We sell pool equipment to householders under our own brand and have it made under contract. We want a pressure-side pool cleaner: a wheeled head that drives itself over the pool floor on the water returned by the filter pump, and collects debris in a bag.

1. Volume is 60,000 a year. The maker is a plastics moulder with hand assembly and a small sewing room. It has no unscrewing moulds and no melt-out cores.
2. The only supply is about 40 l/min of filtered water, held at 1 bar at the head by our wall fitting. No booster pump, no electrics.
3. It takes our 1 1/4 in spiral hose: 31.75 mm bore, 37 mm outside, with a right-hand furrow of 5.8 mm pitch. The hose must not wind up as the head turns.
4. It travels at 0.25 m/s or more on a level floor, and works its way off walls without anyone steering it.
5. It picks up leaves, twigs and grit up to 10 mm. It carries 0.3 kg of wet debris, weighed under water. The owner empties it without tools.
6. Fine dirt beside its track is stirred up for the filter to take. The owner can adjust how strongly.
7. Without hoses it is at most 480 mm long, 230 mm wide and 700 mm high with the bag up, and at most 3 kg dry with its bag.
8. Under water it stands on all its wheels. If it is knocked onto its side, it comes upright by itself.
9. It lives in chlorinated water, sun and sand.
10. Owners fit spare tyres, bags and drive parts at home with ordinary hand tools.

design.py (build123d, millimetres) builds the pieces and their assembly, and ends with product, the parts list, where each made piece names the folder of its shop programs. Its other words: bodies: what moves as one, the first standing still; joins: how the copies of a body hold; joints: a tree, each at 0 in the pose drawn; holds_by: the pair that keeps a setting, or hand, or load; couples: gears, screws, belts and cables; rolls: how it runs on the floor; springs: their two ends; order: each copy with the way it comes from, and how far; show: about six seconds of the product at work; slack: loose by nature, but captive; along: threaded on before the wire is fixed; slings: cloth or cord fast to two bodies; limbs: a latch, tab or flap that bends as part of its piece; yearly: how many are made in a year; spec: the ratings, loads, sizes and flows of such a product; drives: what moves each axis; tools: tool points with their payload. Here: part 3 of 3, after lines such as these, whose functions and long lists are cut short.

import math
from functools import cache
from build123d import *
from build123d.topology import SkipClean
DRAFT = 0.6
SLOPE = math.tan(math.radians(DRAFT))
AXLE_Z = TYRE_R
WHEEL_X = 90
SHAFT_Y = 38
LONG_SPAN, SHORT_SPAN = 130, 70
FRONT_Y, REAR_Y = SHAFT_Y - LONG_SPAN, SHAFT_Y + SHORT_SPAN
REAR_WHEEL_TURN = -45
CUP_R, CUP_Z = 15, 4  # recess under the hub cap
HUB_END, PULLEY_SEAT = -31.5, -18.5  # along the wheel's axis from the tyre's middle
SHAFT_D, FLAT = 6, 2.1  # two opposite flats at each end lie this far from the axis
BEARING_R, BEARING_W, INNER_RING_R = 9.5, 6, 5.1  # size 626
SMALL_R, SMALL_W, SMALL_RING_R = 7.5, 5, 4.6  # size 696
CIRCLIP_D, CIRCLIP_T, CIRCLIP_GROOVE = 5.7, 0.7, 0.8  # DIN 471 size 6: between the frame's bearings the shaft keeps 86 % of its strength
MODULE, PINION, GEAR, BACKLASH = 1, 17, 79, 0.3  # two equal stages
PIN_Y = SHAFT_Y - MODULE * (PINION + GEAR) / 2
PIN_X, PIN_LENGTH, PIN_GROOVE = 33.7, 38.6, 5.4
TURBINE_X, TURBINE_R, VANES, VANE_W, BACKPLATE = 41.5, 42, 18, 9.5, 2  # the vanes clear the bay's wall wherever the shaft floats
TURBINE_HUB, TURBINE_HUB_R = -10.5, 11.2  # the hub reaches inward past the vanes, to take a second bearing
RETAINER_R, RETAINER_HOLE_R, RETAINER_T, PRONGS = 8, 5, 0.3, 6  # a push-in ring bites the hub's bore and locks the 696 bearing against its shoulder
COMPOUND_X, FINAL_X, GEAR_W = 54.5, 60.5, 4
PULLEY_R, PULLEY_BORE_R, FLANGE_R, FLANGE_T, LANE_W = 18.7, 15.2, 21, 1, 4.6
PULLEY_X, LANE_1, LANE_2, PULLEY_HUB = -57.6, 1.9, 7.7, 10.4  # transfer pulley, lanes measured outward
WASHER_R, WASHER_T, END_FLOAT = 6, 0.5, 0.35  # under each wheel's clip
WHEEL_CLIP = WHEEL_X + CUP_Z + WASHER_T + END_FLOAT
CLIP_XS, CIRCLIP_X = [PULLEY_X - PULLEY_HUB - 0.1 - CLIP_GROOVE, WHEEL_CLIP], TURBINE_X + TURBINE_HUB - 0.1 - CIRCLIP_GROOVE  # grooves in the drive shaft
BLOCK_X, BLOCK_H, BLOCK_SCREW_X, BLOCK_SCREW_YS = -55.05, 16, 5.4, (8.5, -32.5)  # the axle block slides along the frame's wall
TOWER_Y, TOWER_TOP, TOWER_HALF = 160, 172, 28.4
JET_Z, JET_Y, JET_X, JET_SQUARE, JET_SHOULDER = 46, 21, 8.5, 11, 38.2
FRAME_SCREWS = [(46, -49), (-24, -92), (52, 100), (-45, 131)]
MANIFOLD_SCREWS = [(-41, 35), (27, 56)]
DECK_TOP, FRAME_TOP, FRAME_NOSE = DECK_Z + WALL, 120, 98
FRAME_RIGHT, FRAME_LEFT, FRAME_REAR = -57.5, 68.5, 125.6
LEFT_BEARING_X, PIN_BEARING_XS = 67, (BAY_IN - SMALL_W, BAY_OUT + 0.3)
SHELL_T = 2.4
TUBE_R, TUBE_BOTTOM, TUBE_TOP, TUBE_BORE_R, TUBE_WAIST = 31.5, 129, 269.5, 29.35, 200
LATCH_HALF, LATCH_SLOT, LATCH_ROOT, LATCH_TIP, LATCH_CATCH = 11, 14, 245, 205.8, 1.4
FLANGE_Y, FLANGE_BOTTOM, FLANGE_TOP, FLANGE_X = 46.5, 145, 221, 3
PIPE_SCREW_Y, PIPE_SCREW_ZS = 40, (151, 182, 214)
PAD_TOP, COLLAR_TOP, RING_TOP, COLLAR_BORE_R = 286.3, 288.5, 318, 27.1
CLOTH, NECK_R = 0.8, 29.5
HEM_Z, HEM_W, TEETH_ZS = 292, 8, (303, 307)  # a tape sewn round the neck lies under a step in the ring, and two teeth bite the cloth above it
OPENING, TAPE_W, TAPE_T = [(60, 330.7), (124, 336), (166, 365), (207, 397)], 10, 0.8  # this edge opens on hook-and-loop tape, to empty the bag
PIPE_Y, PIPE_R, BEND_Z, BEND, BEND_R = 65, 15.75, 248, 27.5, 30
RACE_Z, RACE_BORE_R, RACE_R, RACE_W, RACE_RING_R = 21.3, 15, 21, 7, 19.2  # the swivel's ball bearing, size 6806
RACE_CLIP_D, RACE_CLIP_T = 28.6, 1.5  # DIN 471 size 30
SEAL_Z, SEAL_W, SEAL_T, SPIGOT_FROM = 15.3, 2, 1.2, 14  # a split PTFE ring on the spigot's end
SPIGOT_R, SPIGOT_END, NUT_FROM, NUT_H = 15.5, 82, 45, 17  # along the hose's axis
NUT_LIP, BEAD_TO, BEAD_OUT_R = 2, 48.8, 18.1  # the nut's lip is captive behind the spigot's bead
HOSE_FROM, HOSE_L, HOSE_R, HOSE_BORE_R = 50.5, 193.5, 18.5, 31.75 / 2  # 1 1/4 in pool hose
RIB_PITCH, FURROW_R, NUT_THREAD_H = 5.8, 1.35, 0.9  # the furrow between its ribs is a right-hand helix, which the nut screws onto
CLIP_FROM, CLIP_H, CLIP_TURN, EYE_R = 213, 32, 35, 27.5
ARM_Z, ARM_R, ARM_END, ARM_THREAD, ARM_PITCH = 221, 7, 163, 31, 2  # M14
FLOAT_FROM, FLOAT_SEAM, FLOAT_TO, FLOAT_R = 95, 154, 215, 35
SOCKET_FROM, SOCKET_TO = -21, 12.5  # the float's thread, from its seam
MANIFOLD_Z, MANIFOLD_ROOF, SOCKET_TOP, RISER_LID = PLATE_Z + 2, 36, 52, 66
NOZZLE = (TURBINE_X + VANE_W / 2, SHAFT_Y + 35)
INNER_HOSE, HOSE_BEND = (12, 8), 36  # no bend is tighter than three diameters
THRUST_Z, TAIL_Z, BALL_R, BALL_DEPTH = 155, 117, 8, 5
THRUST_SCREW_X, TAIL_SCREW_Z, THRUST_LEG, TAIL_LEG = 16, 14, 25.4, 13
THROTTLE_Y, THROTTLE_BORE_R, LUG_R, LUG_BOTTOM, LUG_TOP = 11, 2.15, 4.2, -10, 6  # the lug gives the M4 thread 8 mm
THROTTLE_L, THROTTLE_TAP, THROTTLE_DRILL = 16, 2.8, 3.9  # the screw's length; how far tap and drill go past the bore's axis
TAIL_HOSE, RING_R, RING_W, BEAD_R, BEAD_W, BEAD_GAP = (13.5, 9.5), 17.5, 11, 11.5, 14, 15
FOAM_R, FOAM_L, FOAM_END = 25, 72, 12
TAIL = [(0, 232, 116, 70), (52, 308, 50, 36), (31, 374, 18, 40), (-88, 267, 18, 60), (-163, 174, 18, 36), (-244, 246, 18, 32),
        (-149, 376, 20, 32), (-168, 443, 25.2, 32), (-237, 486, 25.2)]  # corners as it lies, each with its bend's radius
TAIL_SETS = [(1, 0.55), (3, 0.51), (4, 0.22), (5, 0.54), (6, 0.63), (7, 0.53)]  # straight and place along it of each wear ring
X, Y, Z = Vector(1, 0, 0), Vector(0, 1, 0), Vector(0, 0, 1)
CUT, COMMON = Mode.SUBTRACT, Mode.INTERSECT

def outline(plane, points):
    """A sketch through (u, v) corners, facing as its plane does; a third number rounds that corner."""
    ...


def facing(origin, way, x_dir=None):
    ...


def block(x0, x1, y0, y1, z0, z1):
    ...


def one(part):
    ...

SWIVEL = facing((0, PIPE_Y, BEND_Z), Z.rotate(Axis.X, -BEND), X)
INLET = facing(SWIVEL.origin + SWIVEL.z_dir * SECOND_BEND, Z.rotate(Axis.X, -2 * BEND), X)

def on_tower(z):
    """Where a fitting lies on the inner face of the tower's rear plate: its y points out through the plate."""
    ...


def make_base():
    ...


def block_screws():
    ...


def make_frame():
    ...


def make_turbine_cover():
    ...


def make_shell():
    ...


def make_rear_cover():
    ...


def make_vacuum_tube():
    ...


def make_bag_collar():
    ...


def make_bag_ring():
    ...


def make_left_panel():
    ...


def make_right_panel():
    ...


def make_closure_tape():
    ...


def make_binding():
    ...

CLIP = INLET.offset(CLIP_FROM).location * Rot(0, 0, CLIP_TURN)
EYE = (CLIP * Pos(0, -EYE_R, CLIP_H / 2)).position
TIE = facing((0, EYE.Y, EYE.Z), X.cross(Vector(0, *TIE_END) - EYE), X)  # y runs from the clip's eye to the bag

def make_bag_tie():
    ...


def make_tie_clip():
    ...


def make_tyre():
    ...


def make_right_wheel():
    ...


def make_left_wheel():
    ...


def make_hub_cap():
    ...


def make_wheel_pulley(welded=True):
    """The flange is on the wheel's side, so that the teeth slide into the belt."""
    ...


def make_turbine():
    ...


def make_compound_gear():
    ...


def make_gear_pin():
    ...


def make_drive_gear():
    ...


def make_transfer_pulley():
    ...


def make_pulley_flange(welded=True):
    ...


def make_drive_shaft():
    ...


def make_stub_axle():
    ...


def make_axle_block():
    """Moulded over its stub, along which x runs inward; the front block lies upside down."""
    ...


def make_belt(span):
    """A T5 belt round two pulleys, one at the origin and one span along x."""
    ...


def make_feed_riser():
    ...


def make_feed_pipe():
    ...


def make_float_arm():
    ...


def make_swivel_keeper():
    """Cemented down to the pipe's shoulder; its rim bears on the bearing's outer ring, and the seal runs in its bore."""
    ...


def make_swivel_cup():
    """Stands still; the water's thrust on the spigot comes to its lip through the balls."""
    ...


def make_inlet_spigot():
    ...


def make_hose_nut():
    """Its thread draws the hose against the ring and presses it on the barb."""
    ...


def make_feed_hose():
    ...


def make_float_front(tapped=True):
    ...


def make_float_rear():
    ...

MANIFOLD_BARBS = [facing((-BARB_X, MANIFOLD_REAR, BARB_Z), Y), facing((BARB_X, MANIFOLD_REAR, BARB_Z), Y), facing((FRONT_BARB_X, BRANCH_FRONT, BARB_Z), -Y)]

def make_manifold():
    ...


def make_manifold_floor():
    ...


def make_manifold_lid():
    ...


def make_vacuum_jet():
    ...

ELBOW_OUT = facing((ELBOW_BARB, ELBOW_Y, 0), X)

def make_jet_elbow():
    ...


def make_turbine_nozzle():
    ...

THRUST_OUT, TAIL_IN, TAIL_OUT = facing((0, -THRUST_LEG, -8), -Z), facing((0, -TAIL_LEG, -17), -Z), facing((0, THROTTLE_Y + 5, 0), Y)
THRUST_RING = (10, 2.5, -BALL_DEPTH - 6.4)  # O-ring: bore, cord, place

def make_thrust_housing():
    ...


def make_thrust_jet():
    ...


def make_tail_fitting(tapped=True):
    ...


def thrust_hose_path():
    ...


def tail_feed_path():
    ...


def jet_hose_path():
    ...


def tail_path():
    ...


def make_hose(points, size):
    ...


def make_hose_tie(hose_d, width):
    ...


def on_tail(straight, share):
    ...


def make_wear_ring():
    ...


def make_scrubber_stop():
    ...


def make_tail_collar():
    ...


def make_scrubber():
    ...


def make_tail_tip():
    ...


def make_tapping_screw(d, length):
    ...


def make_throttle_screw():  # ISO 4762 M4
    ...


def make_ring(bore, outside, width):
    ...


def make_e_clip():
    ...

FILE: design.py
def make_circlip(d, thickness, band, lug):  # DIN 471
    r = d / 2
    with BuildPart() as clip:
        with BuildSketch():
            with Locations((-band / 4, 0)):
                Circle(r + band * 0.75)
            with Locations((r + lug / 2 - 0.5, 0)):
                RectangleRounded(lug + 1, 2 * lug, lug / 3)
            Circle(r + lug, mode=COMMON)
            Circle(r, mode=CUT)
            Rectangle(2 * d, lug / 5, align=(Align.MIN, Align.CENTER), mode=CUT)
            with Locations([(r + lug / 2, side * lug / 2) for side in (-1, 1)]):
                Circle(lug / 5, mode=CUT)
        extrude(amount=thickness)
    return one(clip)


def make_bearing_retainer():
    """Lies on the bearing's outer ring; its prongs lean back and are sprung against the bore."""
    rim, tip, rise = RETAINER_R - 1.2, RETAINER_R + 0.15, 0.8
    with BuildPart() as retainer:
        revolve(outline(Plane.XZ, [(RETAINER_HOLE_R, 0), (rim, 0), (tip, rise), (tip, rise + RETAINER_T), (rim, RETAINER_T), (RETAINER_HOLE_R, RETAINER_T)]), Axis.Z)
        with PolarLocations(0, PRONGS):
            add(block(rim - 0.3, tip + 1, -1.5, 1.5, -1, 2), mode=CUT)
    return one(retainer)


def make_swivel_seal():
    with BuildPart() as seal:
        add(make_ring(RACE_BORE_R - SEAL_T, RACE_BORE_R, SEAL_W))
        add(block(0, 20, -0.1, 0.1, -1, SEAL_W + 1), mode=CUT)
    return one(seal)


def make_o_ring(bore, cord):
    with BuildPart() as ring:
        Torus((bore + cord) / 2, cord / 2)
    return one(ring)


# ---------------------------------------------------------------- places


def axis_at(x, y, way=1):
    """A place on a cross axis: z points to the left (1) or to the right (-1), y up."""
    return facing((x, y, AXLE_Z), X * way, Y * way).location


def right_wheel_at(y):
    return axis_at(-WHEEL_X, y, -1) * Rot(0, 0, REAR_WHEEL_TURN if y == REAR_Y else 0)


RIGHT_YS = (FRONT_Y, REAR_Y)
WHEELS = [*map(right_wheel_at, RIGHT_YS), axis_at(WHEEL_X, SHAFT_Y)]
PULLEY = axis_at(PULLEY_X, SHAFT_Y, -1)
BEARINGS = [axis_at(FRAME_RIGHT, SHAFT_Y), axis_at(LEFT_BEARING_X, SHAFT_Y), axis_at(TURBINE_X + TURBINE_HUB, SHAFT_Y), axis_at(PIN_BEARING_XS[1], PIN_Y),
            *[right_wheel_at(y) * Pos(0, 0, z) for y in RIGHT_YS for z in (HUB_END, CUP_Z - BEARING_W)]]
SMALL_BEARINGS = [axis_at(TURBINE_X + VANE_W - SMALL_W, SHAFT_Y), axis_at(PIN_BEARING_XS[0], PIN_Y)]
CLIPS = [*[axis_at(x + 0.025, SHAFT_Y) for x in CLIP_XS], axis_at(PIN_X + PIN_GROOVE + 0.025, PIN_Y), *[axis_at(-WHEEL_CLIP - 0.025, y, -1) for y in RIGHT_YS]]
RACE = SWIVEL.offset(RACE_Z).location
JETS = [Pos(-JET_X, 0, JET_Z), Pos(JET_X, 0, JET_Z), Pos(0, 0, JET_Z) * Rot(0, 0, 180)]
THRUST, TAIL_FITTING = on_tower(THRUST_Z), on_tower(TAIL_Z)
BALL = THRUST * Pos(0, -BALL_DEPTH, 0) * Rot(-90, 0, 0)
THROTTLE = TAIL_FITTING * Pos(0, THROTTLE_Y, -THROTTLE_BORE_R - THROTTLE_L) * Rot(180, 0, 0)  # fully open
SPRING_L = THROTTLE_BORE_R + THROTTLE_L + LUG_BOTTOM
SPRING = THROTTLE * Pos(0, 0, -SPRING_L)
HOSE_TIES = [*[facing(p.origin + p.z_dir * 5, p.z_dir, Z).location for p in MANIFOLD_BARBS], Pos(0, 0, JET_Z) * facing(ELBOW_OUT.origin + X * 4, X, Z).location,
             THRUST * facing(THRUST_OUT.origin - Z * 4, -Z, X).location, TAIL_FITTING * facing(TAIL_IN.origin - Z * 5, -Z, -X).location]
TAIL_END = on_tail(len(TAIL) - 1, 1)
RINGS = [on_tail(*spot) for spot in TAIL_SETS]
BEADS = [ring.offset(side * BEAD_GAP) for ring in RINGS for side in (-1, 1)]

if __name__ == "__main__":
    right_wheel, tyre, hub_cap, wheel_pulley, axle_block, stub = make_right_wheel(), make_tyre(), make_hub_cap(), make_wheel_pulley(), make_axle_block(), make_stub_axle()
    inner_ring, outer_ring, e_clip = make_ring(SHAFT_D / 2, INNER_RING_R, BEARING_W), make_ring(INNER_RING_R, BEARING_R, BEARING_W), make_e_clip()
    small_inner, small_outer, closure_tape = make_ring(SHAFT_D / 2, SMALL_RING_R, SMALL_W), make_ring(SMALL_RING_R, SMALL_R, SMALL_W), make_closure_tape()
    jet, flange, hose_tie, wear_ring, tail_collar = make_vacuum_jet(), make_pulley_flange(), make_hose_tie(INNER_HOSE[0], 2.6), make_wear_ring(), make_tail_collar()
    frame_screw, block_screw, small_screw, cover_screw, tail_screw = (make_tapping_screw(*size) for size in ((4.2, 16), (4.2, 25), (3.5, 13), (3.5, 16), (2.9, 9.5)))
    washer = make_ring(SHAFT_D / 2 + 0.03, WASHER_R, WASHER_T)
    float_at = facing((0, FLOAT_SEAM, ARM_Z), Y).location
    assembly = Compound(children=[
        Location() * make_base(),  # Base
        Location() * make_frame(),  # Frame
        Location() * make_shell(),  # Shell
        Location() * make_rear_cover(),  # Rear cover
        Location() * make_turbine_cover(),  # Turbine cover
        Location() * make_vacuum_tube(),  # Vacuum tube

        Location() * make_bag_collar(),  # Bag collar
        Pos(0, 0, COLLAR_TOP) * make_bag_ring(),  # Bag ring
        Location() * make_left_panel(),  # Left bag panel
        Location() * make_right_panel(),  # Right bag panel
        Location() * make_binding(),  # Bag binding
        Pos(0, 0, HEM_Z) * make_ring(NECK_R, NECK_R + CLOTH, HEM_W),  # Bag hem
        Location() * closure_tape,  # Hook tape
        Pos(-TAPE_T, 0, 0) * closure_tape,  # Loop tape
        TIE.location * make_bag_tie(),  # Bag tie
        CLIP * make_tie_clip(),  # Tie clip
        *[place * right_wheel for place in WHEELS[:2]],  # Right wheel
        WHEELS[2] * make_left_wheel(),  # Left wheel
        *[place * tyre for place in WHEELS],  # Tyre
        *[place * hub_cap for place in WHEELS],  # Hub cap
        *[place * wheel_pulley for place in WHEELS[:2]],  # Wheel pulley
        *[Location((BLOCK_X, y, AXLE_Z), (turn, 0, 0)) * axle_block for y, turn in zip(RIGHT_YS, (180, 0))],  # Axle block
        *[axis_at(BLOCK_X, y, -1) * stub for y in RIGHT_YS],  # Stub axle
        axis_at(0, SHAFT_Y) * make_drive_shaft(),  # Drive shaft
        axis_at(TURBINE_X, SHAFT_Y) * make_turbine(),  # Turbine
        axis_at(COMPOUND_X, PIN_Y) * make_compound_gear(),  # Compound gear
        axis_at(PIN_X, PIN_Y) * make_gear_pin(),  # Gear pin
        axis_at(FINAL_X, SHAFT_Y) * make_drive_gear(),  # Drive gear
        PULLEY * make_transfer_pulley(),  # Transfer pulley
        *[PULLEY * Location((0, 0, z), (turn, 0, 0)) * flange for z, turn in ((LANE_1, 0), (LANE_2 + LANE_W, 180))],  # Pulley flange
        axis_at(PULLEY_X - LANE_2 - LANE_W / 2, FRONT_Y) * make_belt(LONG_SPAN),  # Long belt
        axis_at(PULLEY_X - LANE_1 - LANE_W / 2, SHAFT_Y) * make_belt(SHORT_SPAN),  # Short belt
        *[place * inner_ring for place in BEARINGS],  # Bearing inner ring
        *[place * outer_ring for place in BEARINGS],  # Bearing outer ring
        *[place * small_inner for place in SMALL_BEARINGS],  # Small bearing inner ring
        *[place * small_outer for place in SMALL_BEARINGS],  # Small bearing outer ring
        SMALL_BEARINGS[0] * Rot(180, 0, 0) * make_bearing_retainer(),  # Bearing retainer
        axis_at(CIRCLIP_X + 0.05, SHAFT_Y) * make_circlip(CIRCLIP_D, CIRCLIP_T, 1.3, 2.7),  # Shaft circlip
        *[place * Rot(0, 0, -90) * e_clip for place in CLIPS],  # E-clip
        *[place * Pos(0, 0, CUP_Z + END_FLOAT / 2) * washer for place in WHEELS],  # Wheel washer
        Location() * make_manifold(),  # Manifold
        Location() * make_manifold_floor(),  # Manifold floor
        Location() * make_manifold_lid(),  # Manifold lid
        *[place * jet for place in JETS],  # Vacuum jet
        Pos(0, 0, JET_Z) * make_jet_elbow(),  # Jet elbow
        Pos(*NOZZLE, MANIFOLD_ROOF) * make_turbine_nozzle(),  # Turbine nozzle
        Pos(0, PIPE_Y, 0) * make_feed_riser(),  # Feed riser
        Pos(0, PIPE_Y, MANIFOLD_ROOF + 6.1) * make_o_ring(31, 2),  # Riser O-ring
        Location() * make_feed_pipe(),  # Feed pipe
        facing((0, 0, ARM_Z), Y, X).location * make_float_arm(),  # Float arm
        SWIVEL.location * make_swivel_keeper(),  # Swivel keeper
        SWIVEL.location * make_swivel_cup(),  # Swivel cup
        RACE * make_ring(RACE_BORE_R, RACE_RING_R, RACE_W),  # Swivel bearing inner ring
        RACE * make_ring(RACE_RING_R, RACE_R, RACE_W),  # Swivel bearing outer ring
        RACE * Pos(0, 0, -RACE_CLIP_T - 0.05) * make_circlip(RACE_CLIP_D, RACE_CLIP_T, 3.5, 4.6),  # Swivel circlip
        SWIVEL.offset(SEAL_Z).location * make_swivel_seal(),  # Swivel seal
        INLET.location * make_inlet_spigot(),  # Inlet spigot
        INLET.offset(NUT_FROM).location * make_hose_nut(),  # Hose nut
        INLET.offset((BEAD_TO + HOSE_FROM) / 2).location * make_o_ring(32, 2),  # Nut ring
        INLET.offset(HOSE_FROM).location * make_feed_hose(),  # Feed hose
        float_at * make_float_front(),  # Float front
        float_at * make_float_rear(),  # Float rear
        THRUST * make_thrust_housing(),  # Thrust housing
        BALL * make_thrust_jet(),  # Thrust jet
        THRUST * Pos(0, THRUST_RING[2], 0) * Rot(90, 0, 0) * make_o_ring(*THRUST_RING[:2]),  # Thrust O-ring
        TAIL_FITTING * make_tail_fitting(),  # Tail fitting
        THROTTLE * make_throttle_screw(),  # Throttle screw
        SPRING * make_ring(2.3, 2.8, SPRING_L),  # Throttle spring
        Location() * make_hose(thrust_hose_path(), INNER_HOSE),  # Thrust hose
        Location() * make_hose(tail_feed_path(), INNER_HOSE),  # Tail feed hose
        Location() * make_hose(jet_hose_path(), INNER_HOSE),  # Jet hose
        *[place * hose_tie for place in HOSE_TIES],  # Hose tie
        Location() * make_hose(tail_path(), TAIL_HOSE),  # Tail hose
        TAIL_FITTING * facing(TAIL_OUT.origin + Y * 8, Y, X).location * make_hose_tie(TAIL_HOSE[0], 6),  # Tail clamp
        *[plane.location * wear_ring for plane in RINGS],  # Wear ring
        *[plane.location * tail_collar for plane in BEADS],  # Tail collar
        TAIL_END.location * make_tail_tip(),  # Tail tip
        TAIL_END.offset(FOAM_END - FOAM_L).location * make_scrubber_stop(),  # Scrubber stop
        TAIL_END.offset(FOAM_END - FOAM_L / 2).location * make_scrubber(),  # Scrubber
        *[Pos(*at, DECK_TOP + 2 * (at == FRAME_SCREWS[0])) * frame_screw for at in FRAME_SCREWS],  # Frame screw
        *[Pos(*at, AXLE_Z + BLOCK_H / 2) * block_screw for at in block_screws()],  # Block screw
        *[Pos(*at, MANIFOLD_ROOF) * small_screw for at in MANIFOLD_SCREWS],  # Manifold screw
        *[Pos(-FLANGE_X, PIPE_SCREW_Y, z) * Rot(0, -90, 0) * small_screw for z in PIPE_SCREW_ZS],  # Pipe screw
        *[THRUST * Pos(x, TOWER_Y + SHELL_T - THRUST.position.Y + 0.04, 0) * Rot(-90, 0, 0) * cover_screw for x in (-THRUST_SCREW_X, THRUST_SCREW_X)],  # Cover screw
        *[TAIL_FITTING * Pos(0, TOWER_Y - TAIL_FITTING.position.Y - z * SLOPE + 0.04, z) * Rot(-90, 0, 0) * tail_screw for z in (-TAIL_SCREW_Z, TAIL_SCREW_Z)],  # Tail screw
    ])


# ---------------------------------------------------------------- product

WHITE, BLUE, BLACK, CREAM = "#f1f0f4 plastic", "#0a4690 plastic", "#1d1f22 plastic", "#efe6cf plastic"
MADE = {
    ("ASA", WHITE): ["Turbine cover", "Vacuum tube", "Bag collar", "Bag ring", "Thrust housing", "Tail fitting", "Tail collar", "Tail tip"],
    ("ASA", CREAM): ["Scrubber stop"],
    # Base, frame, wheels and pipework are of dense resins: under water they hold the cleaner down against its float with about 5 N.
    ("PBT-GF30", WHITE): ["Frame", "Axle block"],
    ("PVC", WHITE): ["Base", "Manifold", "Manifold floor", "Manifold lid", "Vacuum jet", "Jet elbow", "Turbine nozzle", "Feed riser", "Feed pipe", "Float arm", "Swivel keeper", "Swivel cup", "Inlet spigot", "Float front", "Float rear"],
    ("PC", BLUE): ["Shell", "Rear cover"],  # the blue is translucent
    ("acetal (POM)", WHITE): ["Right wheel", "Left wheel", "Wheel pulley", "Hub cap", "Transfer pulley", "Pulley flange", "Tie clip", "Thrust jet", "Hose nut"],  # a UV-stabilised grade
    ("acetal (POM)", BLACK): ["Turbine", "Compound gear", "Drive gear"],
    ("TPU", "#f3f1f3 rubber"): ["Tyre"],  # a polyether grade, which water doesn't break down
    ("TPU", CREAM): ["Wear ring"],
    ("foam", "black foam"): ["Scrubber"],
    ("fabric", "white fabric"): ["Left bag panel", "Right bag panel"],
    ("stainless steel 316", "stainless steel"): ["Drive shaft", "Stub axle", "Gear pin"],
}
STAINLESS = {"material": "stainless steel 316", "finish": "stainless steel"}
BEARING, SMALL_BEARING, SWIVEL_BEARING = ({"bought": f"ball bearing {size}, acetal races and stainless balls", "material": "acetal (POM)", "finish": WHITE} for size in ("626, 6 x 19 x 6", "696, 6 x 15 x 5", "6806, 30 x 42 x 7"))
TAPE = {"material": "fabric", "finish": "white fabric"}
SOFT_HOSE = {"bought": "soft hose 12 x 8", "material": "TPE", "finish": "#e4e6dc rubber", "tube": INNER_HOSE[0]}
pieces = {name: {"folder": name.lower().replace(" ", "_"), "material": material, "finish": finish} for (material, finish), names in MADE.items() for name in names}
pieces["Float arm"]["threads"] = [{"male": True, "d": 2 * ARM_R, "pitch": ARM_PITCH, "from": [0, 0, ARM_END], "to": [0, 0, ARM_END - ARM_THREAD]}]
pieces["Float front"]["threads"] = [{"male": False, "d": 2 * ARM_R, "pitch": ARM_PITCH, "from": [0, 0, SOCKET_FROM], "to": [0, 0, SOCKET_TO]}]
pieces |= {
    "Bag binding": {"bought": "polyester binding tape 20 mm, folded", **TAPE},
    "Bag hem": {"bought": f"polyester webbing {HEM_W} mm", **TAPE},
    "Hook tape": {"bought": f"sew-on hook tape {TAPE_W} mm", **TAPE},
    "Loop tape": {"bought": f"sew-on loop tape {TAPE_W} mm", **TAPE},
    "Bag tie": {"bought": "polyester webbing 16 mm", **TAPE},
    "Long belt": {"bought": "toothed belt T5 x 380, 4 wide, polyurethane with aramid cord", "material": "TPU", "finish": "#1e3442 rubber"},
    "Short belt": {"bought": "toothed belt T5 x 260, 4 wide, polyurethane with aramid cord", "material": "TPU", "finish": "#1e3442 rubber"},
    "Bearing inner ring": {**BEARING, "grams": 1},
    "Bearing outer ring": {**BEARING, "grams": 2},
    "Small bearing inner ring": {**SMALL_BEARING, "grams": 0.6},
    "Small bearing outer ring": {**SMALL_BEARING, "grams": 1},
    "Swivel bearing inner ring": {**SWIVEL_BEARING, "grams": 6},  # with its cage and balls
    "Swivel bearing outer ring": {**SWIVEL_BEARING, "grams": 2},
    "Bearing retainer": {"bought": "push-in retaining ring for bores, 16 x 10 x 0.3", **STAINLESS, "flexible": True},
    "Shaft circlip": {"bought": "circlip DIN 471, 6 x 0.7", **STAINLESS, "flexible": True},
    "Swivel circlip": {"bought": "circlip DIN 471, 30 x 1.5", **STAINLESS},
    "Swivel seal": {"bought": "step-cut PTFE piston ring 30 x 27.6 x 2", "material": "PTFE", "finish": WHITE, "flexible": True},
    "Wheel washer": {"bought": "shim washer DIN 988, 6 x 12 x 0.5", **STAINLESS},
    "E-clip": {"bought": "DIN6799 4", **STAINLESS},
    "Riser O-ring": {"bought": "ORING 31x2", "material": "rubber EPDM", "finish": "black rubber"},
    "Nut ring": {"bought": "ORING 32x2", "material": "rubber EPDM", "finish": "black rubber"},
    "Thrust O-ring": {"bought": "ORING 10x2.5", "material": "rubber EPDM", "finish": "black rubber"},
    "Feed hose": {"bought": "spiral-wound pool hose 1 1/4 in, soft EVA", "material": "TPE", "finish": "#f4f3f1 plastic", "grams": 36},
    "Thrust hose": SOFT_HOSE, "Tail feed hose": SOFT_HOSE, "Jet hose": SOFT_HOSE,
    "Tail hose": {**SOFT_HOSE, "bought": "clear soft hose 13.5 x 9.5", "finish": "#c3cde2 rubber", "tube": TAIL_HOSE[0]},
    "Hose tie": {"bought": "cable tie 2.5 x 100", "material": "PA6", "finish": BLACK, "flexible": True},
    "Tail clamp": {"bought": "ratchet hose clip 13 mm", "material": "PA6", "finish": WHITE, "flexible": True},
    "Throttle screw": {"bought": f"ISO4762 M4x{THROTTLE_L}", **STAINLESS},
    "Throttle spring": {"bought": "compression spring, wire 0.5, outside 5.6, free length 10.5, 4.5 active coils", **STAINLESS, "grams": 0.2},
    **{name: {"bought": f"TAPPING {size}", **STAINLESS} for name, size in (("Frame screw", "4.2x16"), ("Block screw", "4.2x25"), ("Manifold screw", "3.5x13"), ("Pipe screw", "3.5x13"), ("Cover screw", "3.5x16"), ("Tail screw", "2.9x9.5"))},
}


def copies(name, *numbers):
    return [f"{name}-{k}" for k in numbers]


def bearing(k, name="Bearing"):
    return [f"{name} outer ring-{k}", f"{name} inner ring-{k}"]


def put(what, way=None, travel=None, **how):
    return {"put": what if isinstance(what, list) else [what], **({"from": list(way), "travel": travel} if way is not None else {}), **how}


def group(name, *steps):
    return {"group": name, "steps": list(steps)}


def hinge(name, y, x=0):
    return {"name": name, "type": "hinge", "on": "chassis", "moves": name, "at": [x, y, AXLE_Z], "axis": [1, 0, 0]}


def clip_path(way):
    """An E-clip goes into its recess along the shaft, and then down into its groove."""
    return [[0, 0, 7], [way * 20, 0, 0]]


def right_wheel_steps(k):
    name = ("front wheel", "rear wheel")[k - 1]
    return [group(name, put(f"Right wheel-{k}"), put(f"Wheel pulley-{k}", X, 20), put(bearing(3 + 2 * k), X, 12), put(bearing(4 + 2 * k), -X, 20), put(f"Tyre-{k}", -X, 30)),
            put(f"@{name}", -X, 45), put(f"Wheel washer-{k}", -X, 12), put(f"E-clip-{3 + k}", path=clip_path(-1)), put(f"Hub cap-{k}", -X, 15)]


HOSE_ENDS = [("Tail feed hose-1", "Manifold-1"), ("Thrust hose-1", "Manifold-1"), ("Jet hose-1", "Manifold-1"), ("Jet hose-1", "Jet elbow-1"), ("Thrust hose-1", "Thrust housing-1"), ("Tail feed hose-1", "Tail fitting-1")]
PANELS = ["Left bag panel-1", "Right bag panel-1"]
TOWER_OUT, TOWER_UP = Y.rotate(Axis.X, -DRAFT), Z.rotate(Axis.X, -DRAFT)
HOSE_MOUTH = INLET.from_local_coords((0, 0, HOSE_FROM + HOSE_L - 2))
ON_TAIL = [name for k in range(1, len(RINGS) + 1) for name in (f"Tail collar-{2 * k - 1}", f"Wear ring-{k}", f"Tail collar-{2 * k}")] + ["Scrubber stop-1"]

# There are no electrics: the only supply is return water from the pool's pump, about 40 l/min at 1 bar, and stopping the pump stops the cleaner.
# Under water the front, rear and left tyre carry 2.0, 1.0 and 2.1 N. Over the left bow that rights it with 0.16 N m, and the vacuum jets add 0.1; the thrust jet tips it with 0.16.
product = {
    "name": "Pressure-side pool cleaner",
    "yearly": 60000,
    "pieces": pieces,
    "bodies": {
        "chassis": ["Base-1"],
        "drive shaft": ["Drive shaft-1", "Drive gear-1", "Transfer pulley-1", *copies("Pulley flange", 1, 2), "Left wheel-1", "Tyre-3", "Hub cap-3", "Wheel washer-3", *copies("E-clip", 1, 2), "Shaft circlip-1",
                        *copies("Bearing inner ring", 1, 2, 3), "Small bearing inner ring-1"],
        "compound gear": ["Compound gear-1", "Gear pin-1", "E-clip-3", "Bearing inner ring-4", "Small bearing inner ring-2"],
        "turbine": ["Turbine-1", "Bearing outer ring-3", "Small bearing outer ring-1", "Bearing retainer-1"],
        **{name: [f"Right wheel-{k}", f"Wheel pulley-{k}", f"Tyre-{k}", f"Hub cap-{k}", *copies("Bearing outer ring", 3 + 2 * k, 4 + 2 * k)] for k, name in ((1, "front wheel"), (2, "rear wheel"))},
        "swivel": ["Inlet spigot-1", "Swivel bearing inner ring-1", "Swivel circlip-1", "Swivel seal-1", "Hose nut-1", "Nut ring-1", "Feed hose-1", "Tie clip-1"],
        "thrust jet": ["Thrust jet-1"],
        "throttle": ["Throttle screw-1"],
    },
    "joins": [
        *[[a, b, "glue"] for a, b in (("Vacuum tube-1", "Base-1"), ("Feed riser-1", "Feed pipe-1"), ("Float arm-1", "Feed pipe-1"), ("Vacuum jet-1", "Manifold-1"), ("Vacuum jet-2", "Manifold-1"), ("Vacuum jet-3", "Base-1"),
                                      ("Jet elbow-1", "Vacuum jet-3"), ("Turbine nozzle-1", "Manifold-1"), ("Swivel keeper-1", "Feed pipe-1"), ("Swivel cup-1", "Swivel keeper-1"), ("Manifold floor-1", "Manifold-1"),
                                      ("Manifold lid-1", "Manifold-1"), ("Float rear-1", "Float front-1"), ("Bag ring-1", "Bag collar-1"), ("Scrubber-1", "Scrubber stop-1"))],
        *[[a, b, "snap"] for a, b in (("Shell-1", "Vacuum tube-1"), ("Bag collar-1", "Vacuum tube-1"), ("Tie clip-1", "Feed hose-1"), ("Thrust housing-1", "Base-1"),
                                      ("Shaft circlip-1", "Drive shaft-1"), ("Swivel circlip-1", "Inlet spigot-1"), ("Swivel seal-1", "Inlet spigot-1"))],
        *[join for k, wheel in enumerate(("Right wheel-1", "Right wheel-2", "Left wheel-1"), 1) for join in ([f"Hub cap-{k}", wheel, "snap"], [f"Tyre-{k}", wheel, "snap"])],  # a tyre is stretched on, and its lips catch the rim
        *[[f"E-clip-{k}", shaft, "snap"] for k, shaft in enumerate(["Drive shaft-1", "Drive shaft-1", "Gear pin-1", *copies("Stub axle", 1, 2)], 1)],
        *[[f"Bearing outer ring-{k}", housing, "press"] for k, housing in enumerate(["Frame-1", "Frame-1", "Turbine-1", "Frame-1", *copies("Right wheel", 1, 1, 2, 2)], 1)],  # light; each is also shut in at both ends
        ["Small bearing outer ring-1", "Turbine-1", "press"], ["Small bearing outer ring-2", "Frame-1", "press"], ["Bearing retainer-1", "Turbine-1", "press"],
        *[join for k in (1, 2) for join in ([f"Axle block-{k}", f"Stub axle-{k}", "overmould"], [f"Pulley flange-{k}", "Transfer pulley-1", "weld"], [f"Wheel pulley-{k}", f"Right wheel-{k}", "weld"])],
        *[join for k, (hose, fitting) in enumerate(HOSE_ENDS, 1) for join in ([hose, fitting, "press"], [f"Hose tie-{k}", hose, "clamp"])],
        ["Tail hose-1", "Tail fitting-1", "press"], ["Tail clamp-1", "Tail hose-1", "clamp"],
        *[[name, "Tail hose-1", "press"] for name in (*copies("Tail collar", *range(1, len(BEADS) + 1)), "Scrubber stop-1", "Tail tip-1")],
        ["Feed hose-1", "Inlet spigot-1", "press"], ["Hose nut-1", "Feed hose-1", "clamp"],
        [*PANELS, "sew"],  # all round but for the neck and the opening
        ["Hook tape-1", PANELS[0], "sew"], ["Loop tape-1", PANELS[1], "sew"],
        *[[name, panel, "sew"] for name in ("Bag binding-1", "Bag tie-1", "Bag hem-1") for panel in PANELS], *[[panel, "Bag ring-1", "clamp"] for panel in PANELS],
        ["Bag tie-1", "Tie clip-1", "tie"],
    ],
    "joints": [
        hinge("drive shaft", SHAFT_Y), hinge("compound gear", PIN_Y, COMPOUND_X), hinge("turbine", SHAFT_Y, TURBINE_X), hinge("front wheel", FRONT_Y, -WHEEL_X), hinge("rear wheel", REAR_Y, -WHEEL_X),
        # At 1 bar the swivel's balls carry 71 N; with the drag of the PTFE ring it turns with about 0.05 N m.
        {"name": "swivel", "type": "hinge", "on": "chassis", "moves": "swivel", "at": SWIVEL.origin, "axis": SWIVEL.z_dir, "slack": True},
        {"name": "thrust jet", "type": "ball", "on": "chassis", "moves": "thrust jet", "at": BALL.position, "axis": TOWER_OUT, "range": [-16, 16], "holds_by": ["Thrust O-ring-1", "Thrust jet-1"]},
        {"name": "throttle", "type": "screw", "on": "chassis", "moves": "throttle", "at": THROTTLE.position, "axis": TOWER_UP, "pitch": 0.7, "range": [0, 1980], "holds_by": ["Throttle spring-1", "Throttle screw-1"]},
    ],
    "couples": [
        {"follows": "compound gear", "drive": "drive shaft", "ratio": -GEAR / PINION, "between": ["Compound gear-1", "Drive gear-1"]},
        {"follows": "turbine", "drive": "compound gear", "ratio": -GEAR / PINION, "between": ["Turbine-1", "Compound gear-1"]},
        {"follows": "front wheel", "drive": "drive shaft", "between": ["Wheel pulley-1", "Transfer pulley-1"], "belt": "Long belt-1"},
        {"follows": "rear wheel", "drive": "drive shaft", "between": ["Wheel pulley-2", "Transfer pulley-1"], "belt": "Short belt-1"},
    ],
    "drives": [{"joint": "drive shaft", "by": ["Turbine nozzle-1", "Turbine-1"], "rated": 0.6, "peak": 1.3, "speed": 180}],  # the motor is the water turbine
    "rolls": {"along": [0, -1, 0], "wheels": [["front wheel", "Tyre-1"], ["rear wheel", "Tyre-2"], ["drive shaft", "Tyre-3"]], "driven_by": "drive shaft"},
    "tools": [{"on": "Bag collar-1", "at": [0, 0, COLLAR_TOP], "payload_kg": 0.3}],  # what a full bag weighs under water
    "limbs": [{"name": "latch", "of": "Vacuum tube-1", "box": [[-LATCH_HALF - 1, -40, LATCH_TIP - 1], [LATCH_HALF + 1, -20, LATCH_ROOT]], "at": [0, 1 - TUBE_R, LATCH_ROOT], "axis": [1, 0, 0], "range": [0, 2.6]}],
    "springs": [{"copy": "Throttle spring-1", "from": ["chassis", SPRING.position], "to": ["throttle", THROTTLE.position]}],
    "slings": [["Bag tie-1", "chassis", "swivel"]],
    "order": [
        put("Base-1"),
        group("manifold", put("Manifold-1"), put("Manifold floor-1", -Z, 10), put(["Manifold lid-1", "Turbine nozzle-1"], Z, 40),
              put("Tail feed hose-1", Y, 20), put("Thrust hose-1", in_place="threaded"), put("Jet hose-1", -Y, 20), put(copies("Hose tie", 1, 2, 3), in_place="tied")),
        put("@manifold", Z, 170), put(copies("Manifold screw", 1, 2), Z, 150),
        put(copies("Vacuum jet", 1, 2), path=[[0, -18, 0], [0, 0, 110]]), put("Vacuum jet-3", path=[[0, 18, 0], [0, 0, 110]]),
        # each hose's free end is bent aside while its fitting goes in, and then pushed on and tied from above
        put("Jet elbow-1", path=[[0, -4, 0], [0, 0, 110]]),
        put("Tail fitting-1", path=[-TOWER_OUT * 50, Z * 100]), put(copies("Tail screw", 1, 2), TOWER_OUT, 20), put("Throttle spring-1", -TOWER_UP, 10), put("Throttle screw-1", -TOWER_UP, 20),
        group("thrust", put("Thrust housing-1"), put("Thrust O-ring-1", TOWER_OUT, 20), put("Thrust jet-1", TOWER_OUT, 20)),
        put("@thrust", path=[-TOWER_OUT * 30, Z * 50]), put(copies("Hose tie", 4, 5, 6), in_place="tied"),
        put("Vacuum tube-1", Z, 20),
        group("frame",
              put("Frame-1"), put(bearing(2), X, 10), put(bearing(4), X, 10), put(bearing(2, "Small bearing"), path=[[8, 0, 0], [0, 0, 40]]),
              group("turbine", put("Turbine-1"), put(bearing(1, "Small bearing"), -X, 25), put("Bearing retainer-1", -X, 20), put(bearing(3), -X, 10), put("Drive gear-1", X, 20)),
              put("@turbine", path=[[-0.75, 0, 0], [0, 0, 75]]),
              group("shaft", put("Drive shaft-1"), put("Shaft circlip-1", X, 70)), put("@shaft", -X, 170), put(bearing(1), -X, 25),
              put("Compound gear-1", path=[[-0.9, 0, 0], [0, -3, 0], [0, 0, 90]]), put("Gear pin-1", X, 45), put("E-clip-3", Z, 50),
              group("pulley", put("Transfer pulley-1"), put("Pulley flange-1", X, 10), put("Pulley flange-2", -X, 10)),
              put("@pulley", -X, 20), put("E-clip-1", path=clip_path(-1)),
              *[step for k in (1, 2) for step in (group(f"axle {k}", put(f"Stub axle-{k}"), put(f"Axle block-{k}", X, 25)), put(f"@axle {k}", Z, 40))], put(copies("Block screw", 1, 2, 3, 4), Z, 45),
              put("Short belt-1", in_place="wound"), put("Long belt-1", in_place="wound")),  # hung slack over the transfer pulley and the bare stubs
        put("@frame", path=[Z * 14, X * 2.2, Z * 31, Y * 14.2, Z * 180]), put("Turbine cover-1", Z, 190), put(copies("Frame screw", 1, 2, 3, 4), Z, 210),
        *right_wheel_steps(1), *right_wheel_steps(2),  # each slides into its belt, which the axle block then tensions
        group("left wheel", put("Left wheel-1"), put("Tyre-3", X, 30)),
        put("@left wheel", X, 30), put("Wheel washer-3", X, 12), put("E-clip-2", path=clip_path(1)), put("Hub cap-3", X, 15),
        group("pipe", put("Feed pipe-1"), put("Feed riser-1", -Z, 15), put("Float arm-1", Y, 20), put("Riser O-ring-1", -Z, 10), put("Swivel keeper-1", SWIVEL.z_dir, 15),
              group("inlet", put("Inlet spigot-1"), put("Hose nut-1", along="Inlet spigot-1"), group("race", put("Swivel cup-1"), put(bearing(1, "Swivel bearing"), -SWIVEL.z_dir, 20)),
                    put("@race", -SWIVEL.z_dir, 20), put("Swivel circlip-1", -SWIVEL.z_dir, 15), put("Swivel seal-1", -SWIVEL.z_dir, 10)),
              put("@inlet", SWIVEL.z_dir, 20)),
        put("@pipe", Z, 240), put(copies("Pipe screw", 1, 2, 3), -X, 40),
        put("Shell-1", Z, 260), put("Rear cover-1", Y, 140), put(copies("Cover screw", 1, 2), TOWER_OUT, 25),
        group("float", put("Float front-1"), put("Float rear-1", Y, 10)), put("@float", Y, 100),  # screwed on
        put("Nut ring-1", INLET.z_dir, 40), put("Feed hose-1", INLET.z_dir, 35, lead=RIB_PITCH, at=INLET.origin), put("Tie clip-1", EYE - (CLIP * Pos(0, 0, CLIP_H / 2)).position, 55),
        group("tail", put("Tail hose-1"), *[put(name, along="Tail hose-1") for name in ON_TAIL], put("Tail tip-1", TAIL_END.z_dir, 20), put("Scrubber-1", TAIL_END.z_dir, 80)),
        put("@tail", TOWER_OUT, 25), put("Tail clamp-1", in_place="tied"),
        group("bag", put(PANELS[0]), put("Hook tape-1", -X, 10), put("Loop tape-1", -X, 10), put(PANELS[1], -X, 35), put("Bag binding-1", in_place="tied"),  # the binding and the hem are sewn on
              put("Bag ring-1", -Z, 35), put("Bag hem-1", -Z, 15), put("Bag collar-1", -Z, 30)),
        put("@bag", Z, 30), put("Bag tie-1", in_place="threaded"),
    ],
    "show": [{"move": {"drive shaft": 360, "swivel": 8, "thrust jet.tilt": 10}, "seconds": 2, "steady": True},
             {"move": {"drive shaft": 720, "swivel": -8, "thrust jet.tilt": -10}, "seconds": 2, "steady": True},
             {"move": {"drive shaft": 1080, "swivel": 0, "thrust jet.tilt": 0}, "seconds": 2, "steady": True}],
    "spec": {
        "grams": 2500,
        "flows": [*[{"of": "water", "bar": 1, "in": HOSE_MOUTH, "out": mouth, "bore": 3} for mouth in (
            (*NOZZLE, MANIFOLD_ROOF + 27), (-JET_X, JET_Y, JET_Z + 11), (JET_X, JET_Y, JET_Z + 11), (0, -JET_Y, JET_Z + 11), (BALL * Pos(0, 0, 30)).position, TAIL_END.offset(1).origin)]],
        "loads": [{"joint": "drive shaft", "newton_metres": 1.3}],
    },
}
